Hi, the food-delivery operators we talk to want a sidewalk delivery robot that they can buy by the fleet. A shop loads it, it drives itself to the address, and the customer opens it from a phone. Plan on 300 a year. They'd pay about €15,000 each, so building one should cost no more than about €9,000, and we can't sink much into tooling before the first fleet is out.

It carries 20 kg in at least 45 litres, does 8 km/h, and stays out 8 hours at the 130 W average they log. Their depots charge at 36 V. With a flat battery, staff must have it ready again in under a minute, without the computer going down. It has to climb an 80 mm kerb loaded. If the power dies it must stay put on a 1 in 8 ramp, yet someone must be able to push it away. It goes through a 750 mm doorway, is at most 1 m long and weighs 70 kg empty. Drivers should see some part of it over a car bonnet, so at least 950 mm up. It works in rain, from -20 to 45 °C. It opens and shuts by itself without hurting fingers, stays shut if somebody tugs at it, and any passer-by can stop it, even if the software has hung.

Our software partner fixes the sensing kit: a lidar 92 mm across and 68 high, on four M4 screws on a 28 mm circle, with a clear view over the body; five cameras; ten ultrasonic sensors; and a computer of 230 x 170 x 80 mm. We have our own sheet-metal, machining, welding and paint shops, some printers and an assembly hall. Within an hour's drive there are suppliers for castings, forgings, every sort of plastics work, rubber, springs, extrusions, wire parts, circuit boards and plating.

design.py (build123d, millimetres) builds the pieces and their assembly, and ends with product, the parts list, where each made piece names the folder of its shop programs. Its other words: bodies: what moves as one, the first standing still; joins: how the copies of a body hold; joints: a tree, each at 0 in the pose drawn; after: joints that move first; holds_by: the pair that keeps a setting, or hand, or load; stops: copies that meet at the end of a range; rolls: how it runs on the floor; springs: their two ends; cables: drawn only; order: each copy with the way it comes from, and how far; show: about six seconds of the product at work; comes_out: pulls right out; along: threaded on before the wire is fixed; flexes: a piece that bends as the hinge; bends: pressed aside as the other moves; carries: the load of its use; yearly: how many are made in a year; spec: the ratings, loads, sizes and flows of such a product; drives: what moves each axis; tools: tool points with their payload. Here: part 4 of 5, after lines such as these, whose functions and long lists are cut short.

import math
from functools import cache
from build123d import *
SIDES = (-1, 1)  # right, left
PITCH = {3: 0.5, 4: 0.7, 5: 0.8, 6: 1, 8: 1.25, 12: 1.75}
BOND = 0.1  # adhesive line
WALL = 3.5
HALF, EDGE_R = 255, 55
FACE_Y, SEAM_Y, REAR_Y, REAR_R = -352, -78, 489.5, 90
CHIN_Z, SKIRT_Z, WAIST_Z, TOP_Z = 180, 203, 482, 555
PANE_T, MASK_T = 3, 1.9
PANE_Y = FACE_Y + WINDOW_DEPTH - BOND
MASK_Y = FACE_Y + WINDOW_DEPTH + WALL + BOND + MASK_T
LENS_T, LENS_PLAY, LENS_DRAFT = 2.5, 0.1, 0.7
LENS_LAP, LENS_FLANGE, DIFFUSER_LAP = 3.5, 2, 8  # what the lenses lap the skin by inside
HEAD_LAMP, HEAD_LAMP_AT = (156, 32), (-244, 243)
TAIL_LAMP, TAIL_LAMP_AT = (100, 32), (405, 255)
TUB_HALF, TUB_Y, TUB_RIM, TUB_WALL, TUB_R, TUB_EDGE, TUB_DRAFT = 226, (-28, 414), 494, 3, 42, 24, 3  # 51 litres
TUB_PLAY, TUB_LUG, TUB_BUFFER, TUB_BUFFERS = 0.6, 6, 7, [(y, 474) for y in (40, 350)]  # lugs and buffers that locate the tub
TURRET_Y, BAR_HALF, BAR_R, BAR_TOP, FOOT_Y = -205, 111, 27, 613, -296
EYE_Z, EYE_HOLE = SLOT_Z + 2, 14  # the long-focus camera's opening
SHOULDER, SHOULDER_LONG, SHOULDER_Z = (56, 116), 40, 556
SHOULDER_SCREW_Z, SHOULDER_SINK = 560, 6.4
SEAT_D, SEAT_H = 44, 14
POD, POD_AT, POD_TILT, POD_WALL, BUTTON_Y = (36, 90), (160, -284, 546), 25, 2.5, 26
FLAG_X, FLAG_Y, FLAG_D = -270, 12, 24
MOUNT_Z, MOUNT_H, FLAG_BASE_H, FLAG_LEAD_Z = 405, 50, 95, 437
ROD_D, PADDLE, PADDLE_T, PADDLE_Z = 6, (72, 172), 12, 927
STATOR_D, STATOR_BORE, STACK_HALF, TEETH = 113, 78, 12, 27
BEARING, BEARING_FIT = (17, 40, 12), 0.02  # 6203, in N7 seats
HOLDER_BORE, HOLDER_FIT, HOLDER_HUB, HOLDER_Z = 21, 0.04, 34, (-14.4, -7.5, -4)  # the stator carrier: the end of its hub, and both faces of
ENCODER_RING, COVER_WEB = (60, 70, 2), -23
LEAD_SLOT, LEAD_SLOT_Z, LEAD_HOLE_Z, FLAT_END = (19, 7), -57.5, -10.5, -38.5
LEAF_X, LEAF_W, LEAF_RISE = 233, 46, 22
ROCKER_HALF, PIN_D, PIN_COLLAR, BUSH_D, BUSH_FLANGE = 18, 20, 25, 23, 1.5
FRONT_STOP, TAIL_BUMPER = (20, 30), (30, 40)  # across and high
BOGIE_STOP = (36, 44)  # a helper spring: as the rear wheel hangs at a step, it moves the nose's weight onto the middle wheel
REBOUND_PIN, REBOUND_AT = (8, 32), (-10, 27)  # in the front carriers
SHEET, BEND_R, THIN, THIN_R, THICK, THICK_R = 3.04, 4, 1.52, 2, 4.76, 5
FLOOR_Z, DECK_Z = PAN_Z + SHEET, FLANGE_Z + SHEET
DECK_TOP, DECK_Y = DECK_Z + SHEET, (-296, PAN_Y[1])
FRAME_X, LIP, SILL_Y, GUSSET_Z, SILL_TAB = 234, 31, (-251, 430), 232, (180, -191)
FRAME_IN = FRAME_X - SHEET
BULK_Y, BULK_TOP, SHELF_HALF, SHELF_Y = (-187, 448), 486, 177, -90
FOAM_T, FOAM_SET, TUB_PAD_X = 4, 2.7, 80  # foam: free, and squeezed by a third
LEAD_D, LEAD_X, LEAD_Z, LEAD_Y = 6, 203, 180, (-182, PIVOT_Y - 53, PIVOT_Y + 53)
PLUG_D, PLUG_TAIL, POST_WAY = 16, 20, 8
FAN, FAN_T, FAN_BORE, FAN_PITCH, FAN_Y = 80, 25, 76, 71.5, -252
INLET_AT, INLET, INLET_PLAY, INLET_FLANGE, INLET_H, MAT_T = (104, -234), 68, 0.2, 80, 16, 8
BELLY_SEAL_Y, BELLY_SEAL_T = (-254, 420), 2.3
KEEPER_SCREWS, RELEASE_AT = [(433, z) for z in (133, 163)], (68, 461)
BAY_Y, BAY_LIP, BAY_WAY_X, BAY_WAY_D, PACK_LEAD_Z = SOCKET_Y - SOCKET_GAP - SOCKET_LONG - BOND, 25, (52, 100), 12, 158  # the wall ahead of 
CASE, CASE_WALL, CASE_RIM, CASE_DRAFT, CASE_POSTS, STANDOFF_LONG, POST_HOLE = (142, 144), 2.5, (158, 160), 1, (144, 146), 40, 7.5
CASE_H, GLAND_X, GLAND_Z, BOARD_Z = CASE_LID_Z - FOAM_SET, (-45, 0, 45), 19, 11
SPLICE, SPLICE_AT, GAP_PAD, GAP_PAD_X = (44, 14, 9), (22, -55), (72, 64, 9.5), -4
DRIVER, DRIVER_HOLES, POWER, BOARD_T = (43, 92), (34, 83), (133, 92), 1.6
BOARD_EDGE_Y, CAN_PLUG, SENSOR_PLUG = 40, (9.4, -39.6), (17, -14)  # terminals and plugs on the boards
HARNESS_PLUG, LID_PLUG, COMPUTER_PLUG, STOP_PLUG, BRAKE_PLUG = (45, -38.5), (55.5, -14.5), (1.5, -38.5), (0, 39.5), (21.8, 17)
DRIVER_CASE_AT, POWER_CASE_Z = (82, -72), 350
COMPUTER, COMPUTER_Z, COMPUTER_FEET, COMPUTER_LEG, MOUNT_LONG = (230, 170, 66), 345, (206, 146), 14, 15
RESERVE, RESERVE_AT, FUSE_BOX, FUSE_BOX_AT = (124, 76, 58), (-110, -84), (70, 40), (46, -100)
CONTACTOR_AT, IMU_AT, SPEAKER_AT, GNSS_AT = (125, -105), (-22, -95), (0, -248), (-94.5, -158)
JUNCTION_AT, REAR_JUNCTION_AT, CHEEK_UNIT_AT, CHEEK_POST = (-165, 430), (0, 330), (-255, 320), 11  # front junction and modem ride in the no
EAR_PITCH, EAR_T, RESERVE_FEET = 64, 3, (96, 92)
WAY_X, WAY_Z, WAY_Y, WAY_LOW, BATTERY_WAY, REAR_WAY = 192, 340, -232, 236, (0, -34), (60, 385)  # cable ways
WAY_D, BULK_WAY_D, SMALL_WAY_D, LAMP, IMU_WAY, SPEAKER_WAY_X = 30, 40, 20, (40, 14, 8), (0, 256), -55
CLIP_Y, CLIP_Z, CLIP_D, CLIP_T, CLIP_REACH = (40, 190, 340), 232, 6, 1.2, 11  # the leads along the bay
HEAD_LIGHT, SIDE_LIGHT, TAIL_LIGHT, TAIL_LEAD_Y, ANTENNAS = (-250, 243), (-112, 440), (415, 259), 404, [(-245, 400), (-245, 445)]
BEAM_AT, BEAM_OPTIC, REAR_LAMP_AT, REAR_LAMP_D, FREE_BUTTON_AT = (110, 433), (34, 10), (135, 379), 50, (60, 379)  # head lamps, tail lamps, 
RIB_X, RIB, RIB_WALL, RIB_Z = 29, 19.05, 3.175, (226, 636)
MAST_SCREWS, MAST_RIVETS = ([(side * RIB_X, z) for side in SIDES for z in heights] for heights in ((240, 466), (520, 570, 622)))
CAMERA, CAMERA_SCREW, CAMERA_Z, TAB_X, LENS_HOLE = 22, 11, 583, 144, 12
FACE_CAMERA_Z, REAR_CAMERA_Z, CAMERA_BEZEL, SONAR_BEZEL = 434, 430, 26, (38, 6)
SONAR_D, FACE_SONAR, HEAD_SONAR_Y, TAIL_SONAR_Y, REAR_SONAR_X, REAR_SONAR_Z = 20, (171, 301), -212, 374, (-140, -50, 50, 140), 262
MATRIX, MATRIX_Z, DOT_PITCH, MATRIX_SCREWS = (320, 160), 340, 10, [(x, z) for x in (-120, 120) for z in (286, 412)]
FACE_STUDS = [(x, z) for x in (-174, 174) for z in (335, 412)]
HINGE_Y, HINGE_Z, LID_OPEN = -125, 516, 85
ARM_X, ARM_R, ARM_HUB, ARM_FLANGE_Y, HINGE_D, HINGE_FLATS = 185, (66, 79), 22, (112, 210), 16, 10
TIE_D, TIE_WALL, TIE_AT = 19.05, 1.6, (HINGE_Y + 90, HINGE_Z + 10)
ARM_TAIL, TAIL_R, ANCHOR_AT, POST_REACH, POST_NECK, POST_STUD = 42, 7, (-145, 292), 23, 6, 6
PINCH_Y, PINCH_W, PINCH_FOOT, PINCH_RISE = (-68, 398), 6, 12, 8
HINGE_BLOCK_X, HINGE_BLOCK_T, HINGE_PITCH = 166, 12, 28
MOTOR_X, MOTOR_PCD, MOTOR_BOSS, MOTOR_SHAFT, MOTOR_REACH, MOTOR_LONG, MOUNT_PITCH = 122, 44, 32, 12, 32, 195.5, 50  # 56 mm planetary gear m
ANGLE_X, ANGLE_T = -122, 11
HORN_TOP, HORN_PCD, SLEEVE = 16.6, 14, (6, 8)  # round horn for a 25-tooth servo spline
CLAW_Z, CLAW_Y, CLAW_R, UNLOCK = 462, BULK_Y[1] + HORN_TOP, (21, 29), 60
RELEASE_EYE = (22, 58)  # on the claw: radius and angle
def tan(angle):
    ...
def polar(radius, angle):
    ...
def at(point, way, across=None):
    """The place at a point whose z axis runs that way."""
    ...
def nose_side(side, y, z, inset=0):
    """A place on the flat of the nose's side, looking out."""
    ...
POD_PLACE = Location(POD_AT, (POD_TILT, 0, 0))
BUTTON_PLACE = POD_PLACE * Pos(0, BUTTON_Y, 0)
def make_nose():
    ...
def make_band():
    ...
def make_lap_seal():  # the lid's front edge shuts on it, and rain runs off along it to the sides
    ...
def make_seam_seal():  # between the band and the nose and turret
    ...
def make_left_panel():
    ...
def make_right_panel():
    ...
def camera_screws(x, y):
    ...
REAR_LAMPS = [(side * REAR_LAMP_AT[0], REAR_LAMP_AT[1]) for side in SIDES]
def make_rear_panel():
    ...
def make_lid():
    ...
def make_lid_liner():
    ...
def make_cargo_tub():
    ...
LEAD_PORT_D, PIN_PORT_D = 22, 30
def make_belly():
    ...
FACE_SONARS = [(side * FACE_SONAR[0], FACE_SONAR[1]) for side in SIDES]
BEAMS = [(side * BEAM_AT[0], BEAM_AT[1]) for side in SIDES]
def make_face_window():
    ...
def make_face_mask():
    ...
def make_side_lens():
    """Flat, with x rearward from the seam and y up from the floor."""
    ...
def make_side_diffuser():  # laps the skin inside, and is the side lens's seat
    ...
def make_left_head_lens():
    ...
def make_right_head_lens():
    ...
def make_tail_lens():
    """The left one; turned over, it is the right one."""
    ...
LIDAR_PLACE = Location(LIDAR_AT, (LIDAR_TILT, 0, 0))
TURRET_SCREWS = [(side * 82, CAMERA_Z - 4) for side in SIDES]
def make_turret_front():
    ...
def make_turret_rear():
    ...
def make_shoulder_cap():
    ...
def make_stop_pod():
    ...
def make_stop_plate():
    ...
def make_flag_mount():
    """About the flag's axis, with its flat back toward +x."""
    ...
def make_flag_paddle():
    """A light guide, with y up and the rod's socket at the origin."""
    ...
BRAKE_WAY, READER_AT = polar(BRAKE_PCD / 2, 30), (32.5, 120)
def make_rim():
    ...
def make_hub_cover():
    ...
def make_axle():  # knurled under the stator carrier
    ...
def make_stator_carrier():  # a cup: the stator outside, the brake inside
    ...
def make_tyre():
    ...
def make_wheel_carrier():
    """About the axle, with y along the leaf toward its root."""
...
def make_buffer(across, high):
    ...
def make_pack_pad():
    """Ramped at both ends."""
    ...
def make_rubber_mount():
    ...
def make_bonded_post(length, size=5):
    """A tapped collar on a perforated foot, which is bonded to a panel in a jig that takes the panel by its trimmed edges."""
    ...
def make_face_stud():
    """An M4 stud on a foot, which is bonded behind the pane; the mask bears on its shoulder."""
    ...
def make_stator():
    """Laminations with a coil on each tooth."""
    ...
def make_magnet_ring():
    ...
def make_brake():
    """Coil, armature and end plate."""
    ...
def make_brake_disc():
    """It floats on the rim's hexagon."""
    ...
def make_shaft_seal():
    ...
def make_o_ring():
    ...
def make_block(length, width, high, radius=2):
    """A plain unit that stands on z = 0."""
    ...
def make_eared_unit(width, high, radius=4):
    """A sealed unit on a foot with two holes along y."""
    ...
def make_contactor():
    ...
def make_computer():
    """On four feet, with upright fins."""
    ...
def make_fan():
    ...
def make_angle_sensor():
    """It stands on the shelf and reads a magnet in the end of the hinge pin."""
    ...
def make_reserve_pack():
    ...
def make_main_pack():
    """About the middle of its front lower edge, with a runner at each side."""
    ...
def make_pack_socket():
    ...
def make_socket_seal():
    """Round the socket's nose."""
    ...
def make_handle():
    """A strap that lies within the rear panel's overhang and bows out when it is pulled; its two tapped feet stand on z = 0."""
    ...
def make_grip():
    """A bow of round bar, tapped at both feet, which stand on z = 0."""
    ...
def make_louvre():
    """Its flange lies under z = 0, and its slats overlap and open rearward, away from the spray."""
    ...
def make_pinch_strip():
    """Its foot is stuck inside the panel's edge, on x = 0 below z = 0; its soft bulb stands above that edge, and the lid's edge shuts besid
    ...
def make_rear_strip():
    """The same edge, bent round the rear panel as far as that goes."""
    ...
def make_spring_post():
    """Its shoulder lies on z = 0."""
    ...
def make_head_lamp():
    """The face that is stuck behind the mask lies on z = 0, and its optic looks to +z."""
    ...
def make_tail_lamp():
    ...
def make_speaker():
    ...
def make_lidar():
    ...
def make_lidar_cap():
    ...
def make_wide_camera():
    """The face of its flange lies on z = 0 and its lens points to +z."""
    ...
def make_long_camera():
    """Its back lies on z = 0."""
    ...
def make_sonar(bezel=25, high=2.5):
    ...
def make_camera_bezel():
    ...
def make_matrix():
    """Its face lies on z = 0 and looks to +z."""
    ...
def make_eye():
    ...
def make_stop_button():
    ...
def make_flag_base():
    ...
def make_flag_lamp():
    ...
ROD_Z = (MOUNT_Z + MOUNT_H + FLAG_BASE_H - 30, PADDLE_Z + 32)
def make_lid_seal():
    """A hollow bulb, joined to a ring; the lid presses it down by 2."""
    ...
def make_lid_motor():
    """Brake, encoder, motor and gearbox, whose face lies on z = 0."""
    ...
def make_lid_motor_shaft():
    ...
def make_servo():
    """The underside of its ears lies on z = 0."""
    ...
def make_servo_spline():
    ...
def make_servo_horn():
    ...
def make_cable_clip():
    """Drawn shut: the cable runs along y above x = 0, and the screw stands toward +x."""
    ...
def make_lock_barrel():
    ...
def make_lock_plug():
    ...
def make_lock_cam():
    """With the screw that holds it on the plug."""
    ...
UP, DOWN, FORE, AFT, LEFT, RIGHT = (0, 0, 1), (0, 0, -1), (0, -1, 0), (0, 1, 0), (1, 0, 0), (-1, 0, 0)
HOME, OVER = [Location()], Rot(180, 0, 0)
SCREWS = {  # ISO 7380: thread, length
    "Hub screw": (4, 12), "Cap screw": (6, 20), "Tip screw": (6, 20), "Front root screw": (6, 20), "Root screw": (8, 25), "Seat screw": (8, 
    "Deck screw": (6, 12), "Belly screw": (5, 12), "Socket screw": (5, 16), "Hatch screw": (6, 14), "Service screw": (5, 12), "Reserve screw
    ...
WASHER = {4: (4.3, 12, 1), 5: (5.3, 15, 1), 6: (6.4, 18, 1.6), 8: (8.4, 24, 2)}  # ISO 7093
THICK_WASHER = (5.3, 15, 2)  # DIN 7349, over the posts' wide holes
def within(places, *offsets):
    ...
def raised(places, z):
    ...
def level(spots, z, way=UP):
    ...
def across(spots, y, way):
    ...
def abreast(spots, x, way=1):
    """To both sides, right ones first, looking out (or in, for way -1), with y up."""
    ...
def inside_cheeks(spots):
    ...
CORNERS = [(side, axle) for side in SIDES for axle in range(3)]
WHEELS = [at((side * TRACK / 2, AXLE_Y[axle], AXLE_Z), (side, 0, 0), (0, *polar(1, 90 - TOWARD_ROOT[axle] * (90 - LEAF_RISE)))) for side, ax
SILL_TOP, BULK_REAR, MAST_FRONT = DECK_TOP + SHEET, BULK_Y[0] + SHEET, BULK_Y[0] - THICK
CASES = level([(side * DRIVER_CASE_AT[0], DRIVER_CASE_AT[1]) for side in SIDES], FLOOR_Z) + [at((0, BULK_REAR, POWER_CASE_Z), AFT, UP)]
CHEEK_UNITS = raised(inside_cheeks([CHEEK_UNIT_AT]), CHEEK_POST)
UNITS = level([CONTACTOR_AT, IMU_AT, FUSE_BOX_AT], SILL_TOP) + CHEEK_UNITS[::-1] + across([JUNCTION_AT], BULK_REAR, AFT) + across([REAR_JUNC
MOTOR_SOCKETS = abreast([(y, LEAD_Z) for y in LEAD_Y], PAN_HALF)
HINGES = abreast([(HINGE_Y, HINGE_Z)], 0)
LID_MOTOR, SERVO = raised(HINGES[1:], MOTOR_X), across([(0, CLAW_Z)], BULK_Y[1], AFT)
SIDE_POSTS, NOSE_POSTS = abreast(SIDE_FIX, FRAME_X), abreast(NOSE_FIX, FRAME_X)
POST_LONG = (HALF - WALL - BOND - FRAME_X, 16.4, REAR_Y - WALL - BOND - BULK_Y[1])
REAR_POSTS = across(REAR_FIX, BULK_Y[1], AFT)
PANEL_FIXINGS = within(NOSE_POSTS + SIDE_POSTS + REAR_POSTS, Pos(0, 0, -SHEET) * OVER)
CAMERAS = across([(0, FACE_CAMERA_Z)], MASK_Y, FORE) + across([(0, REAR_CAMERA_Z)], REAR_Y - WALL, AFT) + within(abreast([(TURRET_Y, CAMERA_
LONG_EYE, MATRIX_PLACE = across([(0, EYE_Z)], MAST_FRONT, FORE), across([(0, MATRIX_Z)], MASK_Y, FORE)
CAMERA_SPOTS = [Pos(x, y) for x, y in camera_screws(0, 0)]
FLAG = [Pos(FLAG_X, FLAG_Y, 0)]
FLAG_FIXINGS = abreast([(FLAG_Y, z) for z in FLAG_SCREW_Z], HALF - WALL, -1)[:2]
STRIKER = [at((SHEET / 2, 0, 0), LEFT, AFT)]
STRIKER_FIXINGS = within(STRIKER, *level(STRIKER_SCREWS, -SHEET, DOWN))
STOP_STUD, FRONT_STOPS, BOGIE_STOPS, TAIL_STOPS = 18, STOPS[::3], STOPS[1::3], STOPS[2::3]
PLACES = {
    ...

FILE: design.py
    "Unit post": within(CHEEK_UNITS[::-1], *level(ears((0, 0)), 0, DOWN)),
    "Fan": level([(0, FAN_Y)], DECK_TOP),
    "Fan screw": level(FAN_SCREWS, DECK_TOP + FAN_T),
    "Unit screw": within(UNITS, *level(ears((0, 0)), EAR_T)),
    "Satellite receiver": level([GNSS_AT], BULK_TOP),
    "Speaker": level([SPEAKER_AT], FLOOR_Z),
    "Antenna": inside_cheeks(ANTENNAS),
    **dict.fromkeys(["Nose", "Band", "Lap seal", "Seam seal", "Rear strip", "Left panel", "Right panel", "Rear panel", "Face window", "Face mask", "Left head lens", "Right head lens"], HOME),
    "Side lens": [nose_side(side, SEAM_Y, 0, WALL - PANE_T / 2) * Rot(0, 90 - 90 * side, 0) * Pos(0, 0, -PANE_T / 2) for side in SIDES],
    "Side diffuser": [nose_side(side, SEAM_Y, 0, WALL + BOND + LENS_FLANGE / 2) * Rot(0, 90 - 90 * side, 0) * Pos(0, 0, -LENS_FLANGE / 2) for side in SIDES],
    "Tail lens": [Pos(0, 0, 2 * TAIL_LAMP_AT[1]) * Rot(0, 180, 0), Location()],
    "Head lamp": across(BEAMS, MASK_Y + BOND, FORE),
    "Marker lamp": inside_cheeks([HEAD_LIGHT]) + abreast([TAIL_LIGHT], FRAME_X),
    "Side lamp": raised(inside_cheeks([SIDE_LIGHT]), LENS_FLANGE),
    "Tail lamp": across(REAR_LAMPS, REAR_Y, AFT),
    "Release button": across([FREE_BUTTON_AT], REAR_Y, AFT),
    "Release nut": across([FREE_BUTTON_AT], REAR_Y - WALL, FORE),
    "Pinch strip": [at((side * (HALF - WALL - BOND), sum(PINCH_Y) / 2, WAIST_Z), UP, (-side, 0, 0)) for side in SIDES],
    "Nose post": NOSE_POSTS,
    "Side post": SIDE_POSTS,
    "Rear post": REAR_POSTS,
    "Face stud": across(FACE_STUDS, PANE_Y + BOND, AFT),
    "Face nut": across(FACE_STUDS, MASK_Y, AFT),
    "Panel washer": PANEL_FIXINGS,
    "Panel screw": raised(PANEL_FIXINGS, THICK_WASHER[2]),
    "Face sonar": across(FACE_SONARS, PANE_Y - PANE_T, FORE),
    "Camera bezel": across([(0, FACE_CAMERA_Z)], PANE_Y - PANE_T, FORE),
    "Head sonar": [nose_side(side, HEAD_SONAR_Y, HEAD_LAMP_AT[1], WALL - LENS_T) for side in SIDES],
    "Tail sonar": abreast([(TAIL_SONAR_Y, TAIL_LAMP_AT[1])], HALF - WALL + LENS_T),
    "Rear sonar": across([(x, REAR_SONAR_Z) for x in REAR_SONAR_X], REAR_Y, AFT),
    "Matrix": MATRIX_PLACE,
    "Lit dots": within(raised(MATRIX_PLACE, 1), Rot(0, 180, 0), Location()),
    "Matrix screw": across(MATRIX_SCREWS, MASK_Y - MASK_T, FORE),
    "Wide camera": CAMERAS,
    "Long camera": LONG_EYE,
    "Face camera screw": within(raised(CAMERAS[:1], MASK_T), *CAMERA_SPOTS),
    "Rear camera screw": within(raised(CAMERAS[1:2], WALL), *CAMERA_SPOTS),
    "Camera screw": within(raised(CAMERAS[2:], THICK), *CAMERA_SPOTS) + across(camera_screws(0, EYE_Z), BULK_Y[0], AFT),
    **dict.fromkeys(["Lidar seat", "Lidar", "Lidar cap"], [LIDAR_PLACE]),
    "Lidar screw": within([LIDAR_PLACE], *level(LIDAR_HOLES, -SEAT_H - THICK, DOWN)),
    "Mast rib": [at((side * RIB_X, MAST_FRONT, 0), UP, RIGHT) for side in SIDES],
    "Mast rivet": across(MAST_RIVETS, BULK_Y[0], AFT),
    "Mast screw": across(MAST_SCREWS, MAST_FRONT - RIB_WALL, FORE),
    **dict.fromkeys(["Turret front", "Turret rear"], HOME),
    "Turret screw": across(TURRET_SCREWS, TURRET_Y + BAR_R, AFT),
    "Shoulder cap": abreast([(TURRET_Y, SHOULDER_Z)], BAR_HALF + BOND),
    "Shoulder screw": abreast([(TURRET_Y, SHOULDER_SCREW_Z)], TAB_X + POD_WALL),
    **dict.fromkeys(["Stop pod", "Stop plate"], [POD_PLACE]),
    "Stop button": raised([BUTTON_PLACE], SHEET),
    "Button nut": within([BUTTON_PLACE], Pos(0, 0, -POD_WALL) * OVER),
    "Flag mount": raised(FLAG, MOUNT_Z),
    "Flag washer": FLAG_FIXINGS,
    "Flag screw": raised(FLAG_FIXINGS, WASHER[5][2]),
    "Flag base": raised(FLAG, MOUNT_Z + MOUNT_H),
    "Flag rod": raised(FLAG, ROD_Z[0]),
    "Flag lamp": raised(FLAG, ROD_Z[1]),
    "Flag paddle": [at((FLAG_X, FLAG_Y, PADDLE_Z), LEFT, AFT)],
    "Tub pad": level([(side * TUB_PAD_X, sum(TUB_Y) / 2) for side in SIDES], DECK_TOP),
    "Tub buffer": abreast(TUB_BUFFERS, FRAME_IN, -1),
    "Lid seal": raised(HOME, TUB_RIM + TUB_WALL),
    **dict.fromkeys(["Lid", "Lid liner", "Left hinge arm", "Right hinge arm"], HOME),
    "Lid tie": [at((0, *TIE_AT), LEFT, AFT)],
    "Spring post": abreast([ANCHOR_AT], FRAME_IN, -1) + abreast([TAIL_AT], ARM_X),
    "Post nut": abreast([ANCHOR_AT], FRAME_X),
    "Lid spring": [at(low, high - low, LEFT) * Pos(0, 0, -POST_NECK / 2) for low, high in SPRING_ENDS],
    "Band cleat": [Pos(x, 0, 0) for x, _ in CLEAT_FEET],
    "Cleat nut": level(CLEAT_FEET, BULK_TOP + THIN),
    "Band screw": level(CLEAT_FEET, BULK_TOP - SHEET, DOWN),
    **dict.fromkeys(["Striker block", "Striker"], STRIKER),
    "Striker washer": STRIKER_FIXINGS,
    "Striker screw": raised(STRIKER_FIXINGS, WASHER[4][2]),
    "Hinge block": [at((side * HINGE_BLOCK_X, HINGE_Y, HINGE_Z), LEFT, AFT) for side in SIDES],
    "Hinge block screw": level(BLOCK_FEET + SENSOR_FEET, BULK_TOP - SHEET, DOWN),
    "Angle sensor": level([(ANGLE_X, HINGE_Y)], BULK_TOP),
    "Angle magnet": raised(HINGES[:1], COLLAR_X[0]),
    "Hinge bush": abreast([(HINGE_Y, HINGE_Z)], HINGE_BLOCK_X - HINGE_BLOCK_T / 2, -1),
    "Hinge pin": HINGES,
    "Hinge washer": raised(HINGES, ARM_X),
    "Hinge screw": raised(HINGES, ARM_X + WASHER[6][2]),
    "Set screw": level([(x, HINGE_Y) for x in SET_SCREW_X], HINGE_Z + MOTOR_SHAFT / 2 + 7),
    **dict.fromkeys(["Motor mount", "Lid motor", "Lid motor shaft"], LID_MOTOR),
    "Motor screw": within(LID_MOTOR, *level(MOTOR_HOLES, HINGE_BLOCK_T)),
    "Mount screw": level(MOTOR_FEET, BULK_TOP - SHEET, DOWN),
    **dict.fromkeys(["Servo", "Servo spline", "Servo horn", "Claw bridge"], SERVO),
    "Servo screw": across(SERVO_SCREWS, BULK_Y[1] + 2.5, AFT),
    "Claw": across([(0, CLAW_Z)], CLAW_Y + SHEET, FORE),
    "Horn screw": within(SERVO, *level(HORN_SCREWS, HORN_TOP + SHEET)),
    "Claw sleeve": raised(SERVO, HORN_TOP + SHEET),
    "Claw screw": raised(SERVO, HORN_TOP + SHEET + SLEEVE[1]),
    "Bridge screw": across(BRIDGE_SCREWS, BULK_Y[1] + THIN, AFT),
}


def placed(name, piece):
    return [place * piece for place in PLACES[name]]


if __name__ == "__main__":
    assembly = Compound(children=[
        *placed("Nose", make_nose()),  # Nose
        *placed("Band", make_band()),  # Band
        *placed("Left panel", make_left_panel()),  # Left panel
        *placed("Right panel", make_right_panel()),  # Right panel
        *placed("Rear panel", make_rear_panel()),  # Rear panel
        *placed("Lid", make_lid()),  # Lid
        *placed("Lid liner", make_lid_liner()),  # Lid liner
        *placed("Cargo tub", make_cargo_tub()),  # Cargo tub
        *placed("Belly", make_belly()),  # Belly
        *placed("Face window", make_face_window()),  # Face window
        *placed("Face mask", make_face_mask()),  # Face mask
        *placed("Side lens", make_side_lens()),  # Side lens
        *placed("Side diffuser", make_side_diffuser()),  # Side diffuser
        *placed("Left head lens", make_left_head_lens()),  # Left head lens
        *placed("Right head lens", make_right_head_lens()),  # Right head lens
        *placed("Tail lens", make_tail_lens()),  # Tail lens
        *placed("Turret front", make_turret_front()),  # Turret front
        *placed("Turret rear", make_turret_rear()),  # Turret rear
        *placed("Shoulder cap", make_shoulder_cap()),  # Shoulder cap
        *placed("Stop pod", make_stop_pod()),  # Stop pod
        *placed("Stop plate", make_stop_plate()),  # Stop plate
        *placed("Flag mount", make_flag_mount()),  # Flag mount
        *placed("Flag paddle", make_flag_paddle()),  # Flag paddle
        *placed("Rim", make_rim()),  # Rim
        *placed("Hub cover", make_hub_cover()),  # Hub cover
        *placed("Tyre", make_tyre()),  # Tyre
        *placed("Axle", make_axle()),  # Axle
        *placed("Stator carrier", make_stator_carrier()),  # Stator carrier
        *placed("Wheel carrier", make_wheel_carrier()),  # Wheel carrier
        *placed("Axle cap", make_axle_cap()),  # Axle cap
        *placed("Tip plate", make_tip_plate()),  # Tip plate
        *placed("Root plate", make_root_plate()),  # Root plate
        *placed("Front leaf", make_front_leaf()),  # Front leaf
        *placed("Bogie leaf", make_bogie_leaf()),  # Bogie leaf
        *placed("Left spring seat", make_left_spring_seat()),  # Left spring seat
        *placed("Right spring seat", make_right_spring_seat()),  # Right spring seat
        *placed("Rocker", make_rocker()),  # Rocker
        *placed("Pivot block", make_pivot_block()),  # Pivot block
        *placed("Pivot pin", make_pivot_pin()),  # Pivot pin
        *placed("Rebound hanger", make_rebound_hanger()),  # Rebound hanger
        *placed("Pan", make_pan()),  # Pan
        *placed("Deck", make_deck()),  # Deck
        *placed("Service plate", make_service_plate()),  # Service plate
        *placed("Left frame", make_left_frame()),  # Left frame
        *placed("Right frame", make_right_frame()),  # Right frame
        *placed("Front bulkhead", make_front_bulkhead()),  # Front bulkhead
        *placed("Rear bulkhead", make_rear_bulkhead()),  # Rear bulkhead
        *placed("Mast", make_mast()),  # Mast
        *placed("Mast rib", make_mast_rib()),  # Mast rib
        *placed("Lidar seat", make_lidar_seat()),  # Lidar seat
        *placed("Battery rail", make_battery_rail()),  # Battery rail
        *placed("Hatch", make_hatch()),  # Hatch
        *placed("Keeper", make_keeper()),  # Keeper
        *placed("Hatch gasket", make_hatch_gasket()),  # Hatch gasket
        *placed("Bay wall", make_bay_wall()),  # Bay wall
        *placed("Left hinge arm", make_left_hinge_arm()),  # Left hinge arm
        *placed("Right hinge arm", make_right_hinge_arm()),  # Right hinge arm
        *placed("Lid tie", make_lid_tie()),  # Lid tie
        *placed("Lid spring", make_lid_spring()),  # Lid spring
        *placed("Band cleat", make_band_cleat()),  # Band cleat
        *placed("Hinge block", make_hinge_block()),  # Hinge block
        *placed("Hinge pin", make_hinge_pin()),  # Hinge pin
        *placed("Motor mount", make_motor_mount()),  # Motor mount
        *placed("Striker block", make_striker_block()),  # Striker block
        *placed("Striker", make_striker()),  # Striker
        *placed("Claw", make_claw()),  # Claw
        *placed("Claw bridge", make_claw_bridge()),  # Claw bridge
        *placed("Board case", make_board_case()),  # Board case
        *placed("Case lid", make_case_lid()),  # Case lid
        *placed("Case gasket", make_case_gasket()),  # Case gasket

        *placed("Driver board", make_driver_board()),  # Driver board
        *placed("Power board", make_power_board()),  # Power board
        *placed("Stator", make_stator()),  # Stator
        *placed("Magnet ring", make_magnet_ring()),  # Magnet ring
        *placed("Brake", make_brake()),  # Brake
        *placed("Brake disc", make_brake_disc()),  # Brake disc
        *placed("Bearing inner ring", make_ring(BEARING[0], 24.4, BEARING[2])),  # Bearing inner ring
        *placed("Bearing outer ring", make_ring(24.8, *BEARING[1:])),  # Bearing outer ring
        *placed("Shaft seal", make_shaft_seal()),  # Shaft seal
        *placed("Hub O-ring", make_o_ring()),  # Hub O-ring
        *placed("Encoder ring", make_ring(*ENCODER_RING)),  # Encoder ring
        *placed("Encoder reader", make_block(9, 10, HOLDER_Z[1] - COVER_WEB - ENCODER_RING[2] - 1)),  # Encoder reader
        *placed("Pivot bush", make_bush(PIN_D, BUSH_D, 16.5, 30, BUSH_FLANGE)),  # Pivot bush
        *placed("Hinge bush", make_bush(HINGE_D, HINGE_BUSH_D, 12, 24, 1)),  # Hinge bush
        *placed("Front bump stop", make_bump_stop(*FRONT_STOP, STOP_STUD)),  # Front bump stop
        *placed("Bogie bump stop", make_bumper(*BOGIE_STOP)),  # Bogie bump stop
        *placed("Bogie cup", make_bumper_cup(BOGIE_STOP[0])),  # Bogie cup
        *placed("Tail bumper", make_bumper(*TAIL_BUMPER)),  # Tail bumper
        *placed("Tail cup", make_bumper_cup(TAIL_BUMPER[0])),  # Tail cup
        *placed("Rebound pin", make_ring(5, *REBOUND_PIN)),  # Rebound pin
        *placed("Grip", make_grip()),  # Grip
        *placed("Main pack", make_main_pack()),  # Main pack
        *placed("Pack socket", make_pack_socket()),  # Pack socket
        *placed("Socket seal", make_socket_seal()),  # Socket seal
        *placed("Pack pad", make_pack_pad()),  # Pack pad
        *placed("Handle", make_handle()),  # Handle
        *placed("Reserve pack", make_reserve_pack()),  # Reserve pack
        *placed("Lock barrel", make_lock_barrel()),  # Lock barrel
        *placed("Lock plug", make_lock_plug()),  # Lock plug
        *placed("Lock cam", make_lock_cam()),  # Lock cam
        *placed("Computer", make_computer()),  # Computer
        *placed("Computer mount", make_rubber_mount()),  # Computer mount
        *placed("Contactor", make_contactor()),  # Contactor
        *placed("Fuse box", make_eared_unit(*FUSE_BOX)),  # Fuse box
        *placed("Splice block", make_block(*SPLICE)),  # Splice block
        *placed("Gap pad", make_block(*GAP_PAD)),  # Gap pad
        *placed("Fan", make_fan()),  # Fan
        *placed("Inlet louvre", make_louvre()),  # Inlet louvre
        *placed("Inlet mat", make_block(INLET - 4, INLET - 4, MAT_T, 5)),  # Inlet mat
        *placed("Belly seal", make_block(WALL, BELLY_SEAL_Y[1] - BELLY_SEAL_Y[0], BELLY_SEAL_T, 1)),  # Belly seal
        *placed("Inertial unit", make_eared_unit(40, 24)),  # Inertial unit
        *placed("Modem", make_eared_unit(70, 24)),  # Modem
        *placed("Harness junction", make_eared_unit(60, 26)),  # Harness junction
        *placed("Satellite receiver", make_block(38, 38, 14, 6)),  # Satellite receiver
        *placed("Speaker", make_speaker()),  # Speaker
        *placed("Antenna", make_block(70, 20, 2)),  # Antenna
        *placed("Head lamp", make_head_lamp()),  # Head lamp
        *placed("Side lamp", make_block(*LAMP)),  # Side lamp
        *placed("Tail lamp", make_tail_lamp()),  # Tail lamp
        *placed("Marker lamp", make_block(*LAMP)),  # Marker lamp
        *placed("Camera bezel", make_camera_bezel()),  # Camera bezel
        *placed("Face sonar", make_sonar(*SONAR_BEZEL)),  # Face sonar
        *placed("Head sonar", make_sonar()),  # Head sonar
        *placed("Tail sonar", make_sonar()),  # Tail sonar
        *placed("Rear sonar", make_sonar()),  # Rear sonar
        *placed("Matrix", make_matrix()),  # Matrix
        *placed("Lit dots", make_eye()),  # Lit dots
        *placed("Wide camera", make_wide_camera()),  # Wide camera
        *placed("Long camera", make_long_camera()),  # Long camera
        *placed("Lidar", make_lidar()),  # Lidar
        *placed("Lidar cap", make_lidar_cap()),  # Lidar cap
        *placed("Stop button", make_stop_button()),  # Stop button
        *placed("Release button", make_stop_button()),  # Release button
        *placed("Flag base", make_flag_base()),  # Flag base
        *placed("Flag rod", make_ring(3, ROD_D, ROD_Z[1] - ROD_Z[0])),  # Flag rod
        *placed("Flag lamp", make_flag_lamp()),  # Flag lamp
        *placed("Tub pad", make_block(40, 340, FOAM_T)),  # Tub pad
        *placed("Tub buffer", make_buffer(20, TUB_BUFFER)),  # Tub buffer
        *placed("Lid seal", make_lid_seal()),  # Lid seal
        *placed("Lap seal", make_lap_seal()),  # Lap seal
        *placed("Seam seal", make_seam_seal()),  # Seam seal
        *placed("Pinch strip", make_pinch_strip()),  # Pinch strip
        *placed("Rear strip", make_rear_strip()),  # Rear strip
        *placed("Spring post", make_spring_post()),  # Spring post
        *placed("Lid motor", make_lid_motor()),  # Lid motor
        *placed("Lid motor shaft", make_lid_motor_shaft()),  # Lid motor shaft
        *placed("Angle sensor", make_angle_sensor()),  # Angle sensor
        *placed("Angle magnet", make_ring(4, MOTOR_SHAFT - 0.1, 4)),  # Angle magnet
        *placed("Servo", make_servo()),  # Servo
        *placed("Servo spline", make_servo_spline()),  # Servo spline
        *placed("Servo horn", make_servo_horn()),  # Servo horn
        *placed("Claw sleeve", make_ring(3.2, *SLEEVE)),  # Claw sleeve
        *placed("Gland", make_gland(12, 15, 7.2, 21)),  # Gland
        *placed("Supply gland", make_gland(16, 20, 10.2, 25)),  # Supply gland
        *placed("Vent", make_vent()),  # Vent
        *placed("Belly grommet", make_grommet(LEAD_PORT_D, PLUG_D, WALL)),  # Belly grommet
        *placed("Motor socket", make_motor_socket()),  # Motor socket
        *placed("Motor plug", make_motor_plug()),  # Motor plug
        *placed("Pin grommet", make_grommet(PIN_PORT_D, PIN_COLLAR, WALL)),  # Pin grommet
        *placed("Supply grommet", make_grommet(SMALL_WAY_D, 15, SHEET)),  # Supply grommet
        *placed("Plate grommet", make_grommet(WAY_D, 24, SHEET)),  # Plate grommet
        *placed("Deck grommet", make_grommet(SMALL_WAY_D, 15, SHEET)),  # Deck grommet
        *placed("Bay grommet", make_grommet(BAY_WAY_D, LEAD_D, SHEET)),  # Bay grommet
        *placed("Harness grommet", make_grommet(WAY_D, 24, SHEET)),  # Harness grommet
        *placed("Bulkhead grommet", make_grommet(BULK_WAY_D, 32, SHEET)),  # Bulkhead grommet
        *placed("Cable clip", make_cable_clip()),  # Cable clip
        *placed("Side post", make_bonded_post(POST_LONG[0])),  # Side post
        *placed("Nose post", make_bonded_post(POST_LONG[1])),  # Nose post
        *placed("Rear post", make_bonded_post(POST_LONG[2])),  # Rear post
        *placed("Unit post", make_bonded_post(CHEEK_POST, 4)),  # Unit post
        *placed("Face stud", make_face_stud()),  # Face stud
        *placed("Standoff", make_ring(4, STANDOFF_D, STANDOFF_LONG)),  # Standoff
        *placed("Sill rivet", make_blind_rivet(3 * SHEET)),  # Sill rivet
        *placed("Frame rivet", make_blind_rivet(2 * SHEET)),  # Frame rivet
        *placed("Bay rivet", make_blind_rivet(2 * SHEET)),  # Bay rivet
        *placed("Mast rivet", make_blind_rivet(THICK + RIB_WALL)),  # Mast rivet
        *placed("Pan nut", make_clinch_nut(5)),  # Pan nut
        *placed("Rail nut", make_clinch_nut(5)),  # Rail nut
        *placed("Mast nut", make_clinch_nut(5)),  # Mast nut
        *placed("Post nut", make_clinch_nut(5)),  # Post nut
        *placed("Cleat nut", make_clinch_nut(5)),  # Cleat nut
        *placed("Plate nut", make_clinch_nut(4)),  # Plate nut
        *placed("Deck nut", make_clinch_nut(4)),  # Deck nut
        *placed("Bulkhead nut", make_clinch_nut(4)),  # Bulkhead nut
        *placed("Rear nut", make_clinch_nut(4)),  # Rear nut
        *placed("Clip nut", make_clinch_nut(4)),  # Clip nut
        *placed("Turret nut", make_clinch_nut(4)),  # Turret nut
        *placed("Shoulder nut", make_clinch_nut(3)),  # Shoulder nut
        *placed("Servo nut", make_nut(4, 7, 5)),  # Servo nut
        *placed("Bump stop nut", make_nut(6, 10, 7)),  # Bump stop nut
        *placed("Mount nut", make_nut(4, 7, 5)),  # Mount nut
        *placed("Face nut", make_nut(4, 7, 5)),  # Face nut
        *placed("Gland nut", make_nut(12, 18, 5)),  # Gland nut
        *placed("Supply gland nut", make_nut(16, 22, 5)),  # Supply gland nut
        *placed("Lock nut", make_nut(19, 22, 3)),  # Lock nut
        *placed("Button nut", make_nut(16, 19, 2.5)),  # Button nut
        *placed("Release nut", make_nut(16, 19, 2.5)),  # Release nut
        *placed("Socket nut", make_nut(16, 19, 2.5)),  # Socket nut
        *placed("Pivot washer", make_ring(*WASHER[8])),  # Pivot washer
        *placed("Hinge washer", make_ring(*WASHER[6])),  # Hinge washer
        *placed("Belly washer", make_ring(*WASHER[5])),  # Belly washer
        *placed("Panel washer", make_ring(*THICK_WASHER)),  # Panel washer
        *placed("Hanger washer", make_ring(*WASHER[6])),  # Hanger washer
        *placed("Flag washer", make_ring(*WASHER[5])),  # Flag washer
        *placed("Striker washer", make_ring(*WASHER[4])),  # Striker washer
        *placed("Clip washer", make_ring(*WASHER[4])),  # Clip washer
        *placed("Set screw", make_set_screw()),  # Set screw
        *placed("Board screw", make_board_screw()),  # Board screw
        *placed("Hub screw", make_button_screw(*SCREWS["Hub screw"])),  # Hub screw
        *placed("Cap screw", make_button_screw(*SCREWS["Cap screw"])),  # Cap screw
        *placed("Tip screw", make_button_screw(*SCREWS["Tip screw"])),  # Tip screw
        *placed("Front root screw", make_button_screw(*SCREWS["Front root screw"])),  # Front root screw
        *placed("Root screw", make_button_screw(*SCREWS["Root screw"])),  # Root screw
        *placed("Seat screw", make_button_screw(*SCREWS["Seat screw"])),  # Seat screw
        *placed("Pivot screw", make_button_screw(*SCREWS["Pivot screw"])),  # Pivot screw
        *placed("Block screw", make_button_screw(*SCREWS["Block screw"])),  # Block screw
        *placed("Deck screw", make_button_screw(*SCREWS["Deck screw"])),  # Deck screw
        *placed("Belly screw", make_button_screw(*SCREWS["Belly screw"])),  # Belly screw
        *placed("Socket screw", make_button_screw(*SCREWS["Socket screw"])),  # Socket screw
        *placed("Hatch screw", make_button_screw(*SCREWS["Hatch screw"])),  # Hatch screw
        *placed("Service screw", make_button_screw(*SCREWS["Service screw"])),  # Service screw
        *placed("Reserve screw", make_button_screw(*SCREWS["Reserve screw"])),  # Reserve screw
        *placed("Case screw", make_button_screw(*SCREWS["Case screw"])),  # Case screw
        *placed("Unit screw", make_button_screw(*SCREWS["Unit screw"])),  # Unit screw
        *placed("Panel screw", make_button_screw(*SCREWS["Panel screw"])),  # Panel screw
        *placed("Brake screw", make_button_screw(*SCREWS["Brake screw"])),  # Brake screw
        *placed("Fan screw", make_button_screw(*SCREWS["Fan screw"])),  # Fan screw
        *placed("Keeper screw", make_button_screw(*SCREWS["Keeper screw"])),  # Keeper screw
        *placed("Clip screw", make_button_screw(*SCREWS["Clip screw"])),  # Clip screw
        *placed("Matrix screw", make_button_screw(*SCREWS["Matrix screw"])),  # Matrix screw
        *placed("Face camera screw", make_button_screw(*SCREWS["Face camera screw"])),  # Face camera screw
        *placed("Rear camera screw", make_button_screw(*SCREWS["Rear camera screw"])),  # Rear camera screw
        *placed("Camera screw", make_button_screw(*SCREWS["Camera screw"])),  # Camera screw
        *placed("Lidar screw", make_button_screw(*SCREWS["Lidar screw"])),  # Lidar screw
        *placed("Mast screw", make_button_screw(*SCREWS["Mast screw"])),  # Mast screw
        *placed("Turret screw", make_button_screw(*SCREWS["Turret screw"])),  # Turret screw
        *placed("Shoulder screw", make_button_screw(*SCREWS["Shoulder screw"])),  # Shoulder screw
        *placed("Flag screw", make_button_screw(*SCREWS["Flag screw"])),  # Flag screw
        *placed("Hinge block screw", make_button_screw(*SCREWS["Hinge block screw"])),  # Hinge block screw
        *placed("Hinge screw", make_button_screw(*SCREWS["Hinge screw"])),  # Hinge screw
        *placed("Motor screw", make_button_screw(*SCREWS["Motor screw"])),  # Motor screw
        *placed("Mount screw", make_button_screw(*SCREWS["Mount screw"])),  # Mount screw
        *placed("Servo screw", make_button_screw(*SCREWS["Servo screw"])),  # Servo screw
        *placed("Horn screw", make_button_screw(*SCREWS["Horn screw"])),  # Horn screw
        *placed("Claw screw", make_button_screw(*SCREWS["Claw screw"])),  # Claw screw
        *placed("Bridge screw", make_button_screw(*SCREWS["Bridge screw"])),  # Bridge screw
        *placed("Striker screw", make_button_screw(*SCREWS["Striker screw"])),  # Striker screw
        *placed("Hanger screw", make_button_screw(*SCREWS["Hanger screw"])),  # Hanger screw
        *placed("Grip screw", make_button_screw(*SCREWS["Grip screw"])),  # Grip screw
        *placed("Band screw", make_button_screw(*SCREWS["Band screw"])),  # Band screw
    ])

# ---------------------------------------------------------------- Cables

SIDE_NAME = {-1: "right", 1: "left"}


def lead(d, *route):
    """A cable along a line of points, bent at three diameters; a body's name holds for the points after it."""
    body, points = "chassis", []
    for item in route:
        if isinstance(item, str):
            body = item
        else:
            points.append((body, Vector(item)))
    ways = [(b - a).normalized() for (_, a), (_, b) in zip(points, points[1:])]
    through = [(*points[0], ways[0])]
    for (body, corner), before, after in zip(points[1:], ways, ways[1:]):
        run = 3.05 * d * tan(before.get_angle(after) / 2)
        through += [(body, corner - before * run, before), (body, corner + after * run, after)]
    through.append((*points[-1], ways[-1]))
    return {"d": d, "finish": "black rubber", "through": [[body, [round(v, 2) for v in point], [round(v, 3) for v in way]] for body, point, way in through]}


def spot(place, x=0, y=0, z=0):
    return (place * Pos(x, y, z)).position


def arm_name(side, axle):
    return SIDE_NAME[side] + (" bogie" if axle else " front arm")


TERMINAL_Y, GLAND_END, GLAND_LEVEL = 45, CASE[1] / 2 - 9, FLOOR_Z + GLAND_Z  # where a wire enters its terminal, and where a lead's sheath ends


def motor_leads(k):
    """Out of the hollow axle, under the leaf and up in a loop to its plug; from the socket to the driver; and inside the hub."""
    (side, axle), wheel = CORNERS[k], WHEELS[k]
    arm, port = arm_name(side, axle), LEAD_Y[axle]
    below = lambda x, along, up: spot(carrier_place(side * x, axle), 0, along, up)
    gland, (near, far) = DRIVER_CASE_AT[0] - GLAND_X[(0, 2, 1)[axle]], BAY_WAY_X
    through_wall = lambda x, y: [(x, y, GLAND_LEVEL), (x, BAY_Y - 13.5, GLAND_LEVEL), (gland, BAY_Y - 31.5, GLAND_LEVEL)]
    inboard = ([(gland, port, LEAD_Z), (gland, 42, LEAD_Z), (gland, 42, GLAND_LEVEL)], [(near, port, LEAD_Z), *through_wall(near, port)], [(far + 4, port, LEAD_Z), *through_wall(far, 110)])[axle]
    hub = lambda d, *route: lead(d, arm, *[spot(wheel, *point) for point in route])
    return [
        lead(LEAD_D, arm, spot(wheel, z=LEAD_HOLE_Z), below(LEAF_X - 1.5, 0, 0), below(LEAF_X - 1.5, 30, 0),
             "chassis", (side * LEAD_X, port, 108), (side * LEAD_X, port, LEAD_Z - PLUG_TAIL)),
        lead(LEAD_D, spot(MOTOR_SOCKETS[k], z=-SHEET - SOCKET_TAIL), *[(side * x, y, z) for x, y, z in inboard], (side * gland, DRIVER_CASE_AT[1] + GLAND_END, GLAND_LEVEL)),
        hub(2.5, (3, -1.2, LEAD_HOLE_Z), (30, -1.2, LEAD_HOLE_Z), (37, -1.2, -15), (STATOR_BORE / 2 + 4.5, -1.2, -15)),
        hub(1.2, (3, 1.4, LEAD_HOLE_Z + 0.8), (19, 1.4, LEAD_HOLE_Z + 0.8), (*BRAKE_WAY, LEAD_HOLE_Z + 0.8), (*BRAKE_WAY, HOLDER_Z[2])),
        hub(1.2, (3, 1.4, LEAD_HOLE_Z - 0.8), (23, 1.4, LEAD_HOLE_Z - 0.8), *[(*polar(21, angle), LEAD_HOLE_Z - 0.8) for angle in (40, 75, 110)], (*polar(READER_AT[0] - 4.5, READER_AT[1]), LEAD_HOLE_Z - 0.8)),
    ]


def power_gland(side, k):
    """A lead's end in the power board's case."""
    return side * GLAND_END, GLAND_Y, POWER_CASE_Z + GLAND_X[k]


def driver_gland(x):
    return (x, WAY_Y, GLAND_LEVEL), (x, DRIVER_CASE_AT[1] - GLAND_END, GLAND_LEVEL)


GLAND_Y, STUD_TOP, FUSE_TOP = BULK_REAR + GLAND_Z, SILL_TOP + 60, SILL_TOP + FUSE_BOX[1]
COMPUTER_SIDE, COMPUTER_TOP, COMPUTER_SOLE = COMPUTER[0] / 2, COMPUTER_Z + COMPUTER[1] / 2, COMPUTER_Z - COMPUTER[1] / 2
MID_FACE, REAR_LANE, TUB_LANE = BULK_REAR + 26, BULK_Y[1] + 9, BULK_Y[1] - 17
BUTTON_TAIL = BUTTON_PLACE * Pos(0, 0, SHEET - 30)
SWITCHED_X, LIVE_X = (CONTACTOR_AT[0] + side * 11 for side in SIDES)  # the contactor's studs
CLIPPED_X = CLIP_D / 2 + CLIP_T - FRAME_IN


def supply_leads():
    (x, y), (right, left), way_y, box_front = CONTACTOR_AT, SUPPLY_X, BATTERY_WAY[1], FUSE_BOX_AT[1] - 24
    from_pack = lambda x, y: ((x, BAY_Y + BOND, PACK_LEAD_Z), (x, 44, PACK_LEAD_Z), (x, 18, 176), (x, y, 176))
    return [
        lead(6.5, *from_pack(7, way_y), (7, way_y, 305), (LIVE_X, y, 305), (LIVE_X, y, STUD_TOP)),  # plus
        lead(6.5, *from_pack(0, way_y), (0, way_y, 280), (30, -84, 280), (30, -84, FUSE_TOP)),  # minus
        lead(4, *from_pack(-7, way_y), (-7, way_y, 330), (-141, -110, 330), (-141, -110, 424), (-141, MID_FACE, 424)),  # the pack's signals
        lead(6.5, (SWITCHED_X, y, STUD_TOP), (SWITCHED_X, y, 290), (62, y, 290), (62, y, FUSE_TOP)),  # drive rail
        lead(4, (LIVE_X, y + 5, STUD_TOP - 5), (LIVE_X, -84, STUD_TOP - 5), (72, -84, STUD_TOP - 5), (72, -84, FUSE_TOP)),  # logic and charger
        lead(3, (FUSE_BOX_AT[0] + FUSE_BOX[0] / 2, y, 225), (x - 22, y, 225)),  # the coil, whose pair comes with the logic lead
        lead(9.5, (72, box_front, WAY_LOW), (left, -160, WAY_LOW), (left, WAY_Y, WAY_LOW), *driver_gland(left)),
        lead(9.5, (24, box_front, WAY_LOW), (24, -155, WAY_LOW), (right, -155, WAY_LOW), (right, WAY_Y, WAY_LOW), *driver_gland(right)),
        lead(7, (74, -118, FUSE_TOP), (74, -118, 275), (150, -135, 275), (150, GLAND_Y, 305), power_gland(1, 0)),
        lead(4, (18, -110, FUSE_TOP), (18, -110, 282), (-70, -110, 282), (-70, -110, SILL_TOP + RESERVE[2])),  # to the reserve's chargers, and from the release button's own string to its fuse
        lead(5, (-140, -115, SILL_TOP + RESERVE[2]), (-140, -115, 305), (-140, GLAND_Y, 305), power_gland(-1, 0)),
        lead(9.5, power_gland(-1, 1), (-150, GLAND_Y, POWER_CASE_Z), (-150, GLAND_Y, JUNCTION_AT[1] - 24)),  # harness
        lead(6, power_gland(1, 2), (140, GLAND_Y, 395), (WAY_X, -140, 395), (WAY_X, -140, 348), (WAY_X, -225, 348), (COMPUTER_SIDE, -225, 348)),
    ]


def driver_leads(case, bus_x):
    """Inside a driver case: the supply to its splice block and on to each board, the bus from board to board, each motor's phase and sensor wires, and the stop loop and brakes at the splice block."""
    plug_z, wire_z, (can_x, can_y), (splice_x, splice_y), splice_top = BOARD_Z + BOARD_T + 4, BOARD_Z + 6, CAN_PLUG, SPLICE_AT, CASE_WALL + SPLICE[2]
    inside = lambda d, *route: lead(d, *[spot(case, *point) for point in route])
    down_to = lambda x, y: ((x, y, 31), (x, y, plug_z))
    return [
        inside(3.7, (0, -GLAND_END, GLAND_Z), (splice_x - 11, splice_y - 4, splice_top)),
        *[inside(2.4, (x0, splice_y, splice_top), (x0, splice_y, z), (x, splice_y, wire_z), (x, -TERMINAL_Y, wire_z)) for x, x0, z in zip(GLAND_X, (22.5, 18, 27), (26, 21, 21))],
        *[inside(2, *down_to(a + can_x + 1, can_y)[::-1], *down_to(b + can_x - 1, can_y)) for a, b in zip(GLAND_X, GLAND_X[1:])],
        inside(2, (bus_x + 2, -GLAND_END, GLAND_Z), (bus_x + 4, -58, GLAND_Z + 4), *down_to(bus_x + can_x, can_y - 2)),
        *[inside(2.4, (x, GLAND_END, GLAND_Z - 1), (x, TERMINAL_Y, wire_z)) for x in GLAND_X],
        *[inside(2, (x, GLAND_END, GLAND_Z + 1.5), (x, 59, GLAND_Z + 1.5), (x, 49, 31), *down_to(x + SENSOR_PLUG[0], SENSOR_PLUG[1])) for x in GLAND_X],
        *[inside(2, (x - 2, GLAND_END, GLAND_Z + 1), (x - 2, 59, GLAND_Z + 1), (x - 4, 49, 31), *down_to(x0, splice_y + 3)) for x, x0 in zip(GLAND_X, (3, 7, 33))],
        inside(1.5, (38, splice_y + 3, splice_top), (38, splice_y + 3, 31), *down_to(GLAND_X[2] + can_x, can_y + 1)),
    ]


def power_leads():
    """Inside the power board's case, from each sheath's end to its terminal or plug."""
    inside = lambda *route: lead(2.4, *[spot(CASES[2], *point) for point in route])
    (inlet, middle, far), top, over = GLAND_X, BOARD_Z + BOARD_T + 9, 32
    plugs = ((middle + 1.5, -1, HARNESS_PLUG), (middle - 1.5, -1, LID_PLUG), (middle, 1, STOP_PLUG), (far, 1, COMPUTER_PLUG), (inlet + 1.5, 1, STOP_PLUG), (inlet - 1.5, 1, BRAKE_PLUG))
    return [
        *[inside((inlet, side * GLAND_END, GLAND_Z), (inlet, side * TERMINAL_Y, BOARD_Z + 6)) for side in SIDES],
        *[inside((x, side * GLAND_END, GLAND_Z), (x, side * 51, over), (*plug, over), (*plug, top)) for x, side, plug in plugs],
    ]


def computer_leads():
    """To what stays on the chassis."""
    top, coax_x = lambda x, y: (x, y, COMPUTER_TOP), CLIPPED_X + 7
    return [
        *[lead(4, (math.copysign(COMPUTER_SIDE, x), WAY_Y, 275), (x + math.copysign(0.3, x), WAY_Y, 275), *driver_gland(x)) for x in BUS_X],
        lead(5, top(26, -228), (26, -228, 595), spot(LIDAR_PLACE, z=-38), spot(LIDAR_PLACE)),
        lead(3, top(0, -222), (0, -222, EYE_Z - 15)),
        *[lead(3, top(side * 95, -222), (side * 95, -222, 490), (side * 95, -207, 540), (side * 95, -207, CAMERA_Z), (side * (TAB_X - THICK - CAMERA), -207, CAMERA_Z)) for side in SIDES],
        lead(3, top(-60, -222), (-60, -222, BULK_TOP + 7), (-80, -195, BULK_TOP + 7), (-80, GNSS_AT[1] - 19, BULK_TOP + 7)),
        lead(3, (IMU_WAY[0], -216, 275), (IMU_WAY[0], -206, 275), (IMU_WAY[0], -206, IMU_WAY[1]), (IMU_WAY[0], -160, IMU_WAY[1]), (IMU_AT[0], -105, IMU_WAY[1]), (IMU_AT[0], -105, SILL_TOP + 24)),
        lead(2.5, (SPEAKER_WAY_X, WAY_Y, COMPUTER_SOLE), (SPEAKER_WAY_X, WAY_Y, 165), (*SPEAKER_AT, 165), (*SPEAKER_AT, FLOOR_Z + 28)),
        lead(2.5, (55, FAN_Y, COMPUTER_SOLE), (55, FAN_Y, 220), (FAN / 2, FAN_Y, 220)),
        lead(3, (-COMPUTER_SIDE, -225, 330), (-WAY_X, -225, 330), (-WAY_X, -120, 330), (-190, -80, CLIP_Z + 8), (coax_x, -30, CLIP_Z + 4), (coax_x, 380, CLIP_Z + 4), (-192, TUB_LANE - 14, CLIP_Z + 4), (-REAR_WAY[0] - 4, TUB_LANE - 14, CLIP_Z + 4),
             (-REAR_WAY[0] - 4, TUB_LANE - 12, REAR_WAY[1] + 8), (-REAR_WAY[0] - 4, 472, REAR_WAY[1] + 8), (0, 472, REAR_WAY[1] + 10), (0, 472, REAR_CAMERA_Z - CAMERA / 2)),  # the rear camera's coax, tied to the trunk
    ]


def in_cheek(side, high, y, z):
    """A point on the face of the unit in that cheek, from its middle."""
    return spot(CHEEK_UNITS[side > 0], -side * y, -z, high)


def nose_leads():
    """Trunk, stop loop, modem and face camera: each lies in a loop that lets the nose stand 250 forward, and ends in a plug."""
    trunk, modem = in_cheek(-1, 26, -18, 12), in_cheek(1, 24, -18, 14)
    return [
        lead(8, (-188, MID_FACE, 414), (-188, -120, 414), (-WAY_X, -120, 345), (-WAY_X, -294, 345), (-150, -294, 400), (10, -294, 400), (10, -294, 340), (-130, -294, 332), (-165, trunk.Y, trunk.Z), trunk),
        lead(4, power_gland(1, 1), (WAY_X - 8, GLAND_Y, 350), (WAY_X - 8, -200, 338), (WAY_X - 8, -240, 338), (160, -292, 385), (35, -292, 385), (35, -292, 426), (160, -264, 457), spot(BUTTON_TAIL, z=-22), spot(BUTTON_TAIL)),
        lead(4, (COMPUTER_SIDE, -250, 300), (150, -250, 300), (150, -294, 300), (20, -294, 300), (20, -294, 325), (160, -294, 334), (185, modem.Y, modem.Z), modem),
        lead(3, (-10, -245, COMPUTER_TOP), (-10, -245, 448), (-150, -260, 448), (-150, -295, 448), (0, -298, FACE_CAMERA_Z), (0, MASK_Y + CAMERA, FACE_CAMERA_Z)),
    ]


def front_leads():
    """Within the nose, from its junction and the modem."""
    def near(y, out, place, depth):
        start, end = in_cheek(-1, 26, y, -18), spot(place, z=depth)
        return lead(2.5, start, (start.X + out, start.Y, start.Z), (start.X + out, end.Y, end.Z), end)

    def far(k, *ends):
        start = in_cheek(-1, 26, -26 + 5 * k, -20)
        x, y, z = -192 + 5 * k, -312 + 4 * k, 246
        return lead(2.5, start, (x, start.Y, start.Z), (x, start.Y, z), (-150, y, z), (150, y, z), *ends)

    def antenna(k, place):
        start, end = in_cheek(1, 24, 4 + 6 * k, 18), spot(place, z=2)
        x, z = 205 - 4 * k, 466 + 4 * k
        over = [(x, start.Y, z), (150, -288, z), (-150, -288, z), (-225 + 5 * k, end.Y, z)] if end.X < 0 else [(x, start.Y, 375)]
        return lead(2, start, (x, start.Y, start.Z), *over, (-225 + 5 * k if end.X < 0 else x, end.Y, end.Z), end)

    def beam(k, place):
        start, end = in_cheek(-1, 26, 8 * k - 6, 18), spot(place, z=-LAMP[2])
        x, y, z = start.X + 8, end.Y + 12 + 6 * k, end.Z + 20 * k
        return lead(2.5, start, (x, start.Y, start.Z), (x, start.Y, z), (-160, y, z), *[(60, y, z)] * k, (end.X, y, end.Z), end)

    (right, left), sonar, lamp = (spot(place, z=-17) for place in PLACES["Face sonar"]), spot(PLACES["Head sonar"][1], z=-17), spot(PLACES["Marker lamp"][1], z=LAMP[2])
    matrix, start = in_cheek(-1, 26, -24, -2), in_cheek(-1, 26, -24, -11)
    return [
        lead(4, matrix, (-185, matrix.Y, matrix.Z), (-145, -305, matrix.Z), (-145, MASK_Y + 14, matrix.Z)),
        lead(2.5, start, (-195, start.Y, start.Z), (right.X, -305, right.Z), right),
        near(22, 14, PLACES["Head sonar"][0], -17),
        near(8, 10, PLACES["Marker lamp"][0], LAMP[2]),
        far(0, (left.X, -312, left.Z), left),
        far(1, (205, lamp.Y - 8, lamp.Z), (215, lamp.Y, lamp.Z), lamp),
        far(2, (195, sonar.Y, sonar.Z), sonar),
        *[antenna(k, place) for k, place in enumerate(PLACES["Antenna"])],
        *[beam(k, place) for k, place in enumerate(PLACES["Head lamp"])],
    ]


def bay_leads():
    """From the middle junction."""
    (y, z), gap = SIDE_LIGHT, -FRAME_X - 4.5
    return [
        *[lead(3, (x, MID_FACE, z), (x, y, z), spot(place, z=LAMP[2])) for x, place in zip((-178, -150), PLACES["Side lamp"])],
        lead(2, (-168, MID_FACE, z - 7), (-168, y + 5, z - 7), (gap, y + 5, z - 7), (gap, -15, z - 9), (gap, FLAG_Y, FLAG_LEAD_Z), (FLAG_X, FLAG_Y, FLAG_LEAD_Z), (FLAG_X, FLAG_Y, ROD_Z[1])),
        *[lead(2, (x, MID_FACE, z - 3), (x, y - 4, z - 3), (-side * gap, y - 4, z - 3), (-side * gap, -75, z - 3), (end.X, end.Y, z + 12), end)
          for side, x in zip(SIDES, (-172, -158)) for end in [Vector(side * (HALF - WALL - PINCH_W / 2), PINCH_Y[0] + 8, WAIST_Z - PINCH_FOOT)]],
        lead(6, (-150, MID_FACE, 412), (-150, -80, 412), (-100, -80, 470), (-100, -80, HINGE_Z), (-100, HINGE_Y, HINGE_Z), (MOTOR_X - MOTOR_LONG, HINGE_Y, HINGE_Z)),
        lead(3, (-140, MID_FACE, 449), (-140, -84, 449), (ANGLE_X, -84, 500), (ANGLE_X, HINGE_Y + HINGE_PITCH / 2 + 6, 500)),
        lead(6, (-174, MID_FACE, 416), (-174, -75, 416), (-203, -75, CLIP_Z), (CLIPPED_X, -30, CLIP_Z), (CLIPPED_X, 385, CLIP_Z), (-195, TUB_LANE - 6, CLIP_Z), (-REAR_WAY[0], TUB_LANE - 6, CLIP_Z),
             (-REAR_WAY[0], TUB_LANE - 6, REAR_WAY[1] - 4), (-REAR_WAY[0], 468, REAR_WAY[1] - 4), (-REAR_WAY[0], 468, 330), (-30, 468, 330)),
    ]


def release_lead():
    """From the fuse box along the left frame to the button that frees the wheels."""
    (x, z), lane, box = FREE_BUTTON_AT, TUB_LANE - 6, FUSE_BOX_AT[1] + 24
    return lead(CLIP_D, (70, box, CLIP_Z), (70, box + 24, CLIP_Z), (200, box + 24, CLIP_Z), (-CLIPPED_X, -15, CLIP_Z), (-CLIPPED_X, 385, CLIP_Z), (195, lane, CLIP_Z), (x, lane, CLIP_Z), (x, lane, z), (x, REAR_Y - 30, z))

def release_cord():
    """A steel cord from the claw to the battery bay: with the pack out, a pull on it frees the lid."""
    x, z = polar(*RELEASE_EYE)
    return {**lead(1.5, "claw", (x, CLAW_Y - 1, CLAW_Z + z), "chassis", (*RELEASE_AT, 230), (*RELEASE_AT, DECK_Z - 5)), "finish": "stainless steel"}


def rear_leads():
    """From the rear junction."""
    def forward(side, dx, dz, *end):
        x, z = side * (REAR_WAY[0] + dx), REAR_WAY[1] + dz
        return lead(2.5, (side * 30, REAR_LANE, 345 - dx), (x, REAR_LANE, 345 - dx), (x, REAR_LANE, z), (x, TUB_LANE, z), *end)

    def tail(side, dx, dz, y, z, x):
        return forward(side, dx, dz, (side * (200 + dz), TUB_LANE, REAR_WAY[1] + dz), (side * (200 + dz), TUB_LANE, z), (side * 224, 418, z), (side * 224, y, z), (side * x, y, z))

    sonars, edge_y = [spot(place, z=-17) for place in PLACES["Rear sonar"]], REAR_Y - WALL - PINCH_W / 2
    return [
        forward(1, 0, 7, (REAR_WAY[0], TUB_LANE, CLAW_Z), (10, TUB_LANE, CLAW_Z)),
        lead(2, (-22, BULK_Y[1] + 26, 345), (-22, edge_y, 345), (-22, edge_y, WAIST_Z - PINCH_FOOT)),  # the rear strip
        *[lead(2.5, (math.copysign(30, end.X), REAR_LANE, z), (math.copysign(50, end.X), REAR_LANE, z), *[(end.X, REAR_LANE, 285)][: abs(end.X) > 50], (end.X, REAR_LANE, end.Z), end)
          for end, z in zip(sonars, (318, 311, 311, 318))],
        *[tail(side, 6, -2, TAIL_SONAR_Y, TAIL_LAMP_AT[1], FRAME_X + 3) for side in SIDES],
        *[tail(side, -6, 2, TAIL_LEAD_Y, TAIL_LIGHT[1], FRAME_X) for side in SIDES],
        *[lead(2.5, (side * 30, REAR_LANE, 324), (side * 100, REAR_LANE, 324), (side * 100, REAR_LANE, z), (x, REAR_LANE, z), (x, REAR_Y - 17, z)) for side, (x, z) in zip(SIDES, REAR_LAMPS)],
    ]

# ---------------------------------------------------------------- Pieces, bodies and order


def copies(name, share=0, shares=1):
    """The copies of a piece, or one of so many equal shares of them."""
    count = len(PLACES[name]) // shares
    return [f"{name}-{share * count + k + 1}" for k in range(count)]


def pick(names, share=0, shares=1):
    return [copy for name in names.split(", ") for copy in copies(name, share, shares)]


def made(material, finish, names):
    return {name: {"folder": name.lower().replace(" ", "_"), "material": material, "finish": finish} for name in names.split(", ")}


def bought(what, names, material=None, finish=None, grams=None, **more):
    given = {"bought": what, "material": material, "finish": finish, "grams": grams, **more}
    return {name: {key: value for key, value in given.items() if value is not None} for name in names.split(", ")}


def threads(size, spots, start, end, male=False, pitch=None):
    return [{"male": male, "d": size, "pitch": pitch or PITCH[size], "from": [x, y, start], "to": [x, y, end]} for x, y in spots]
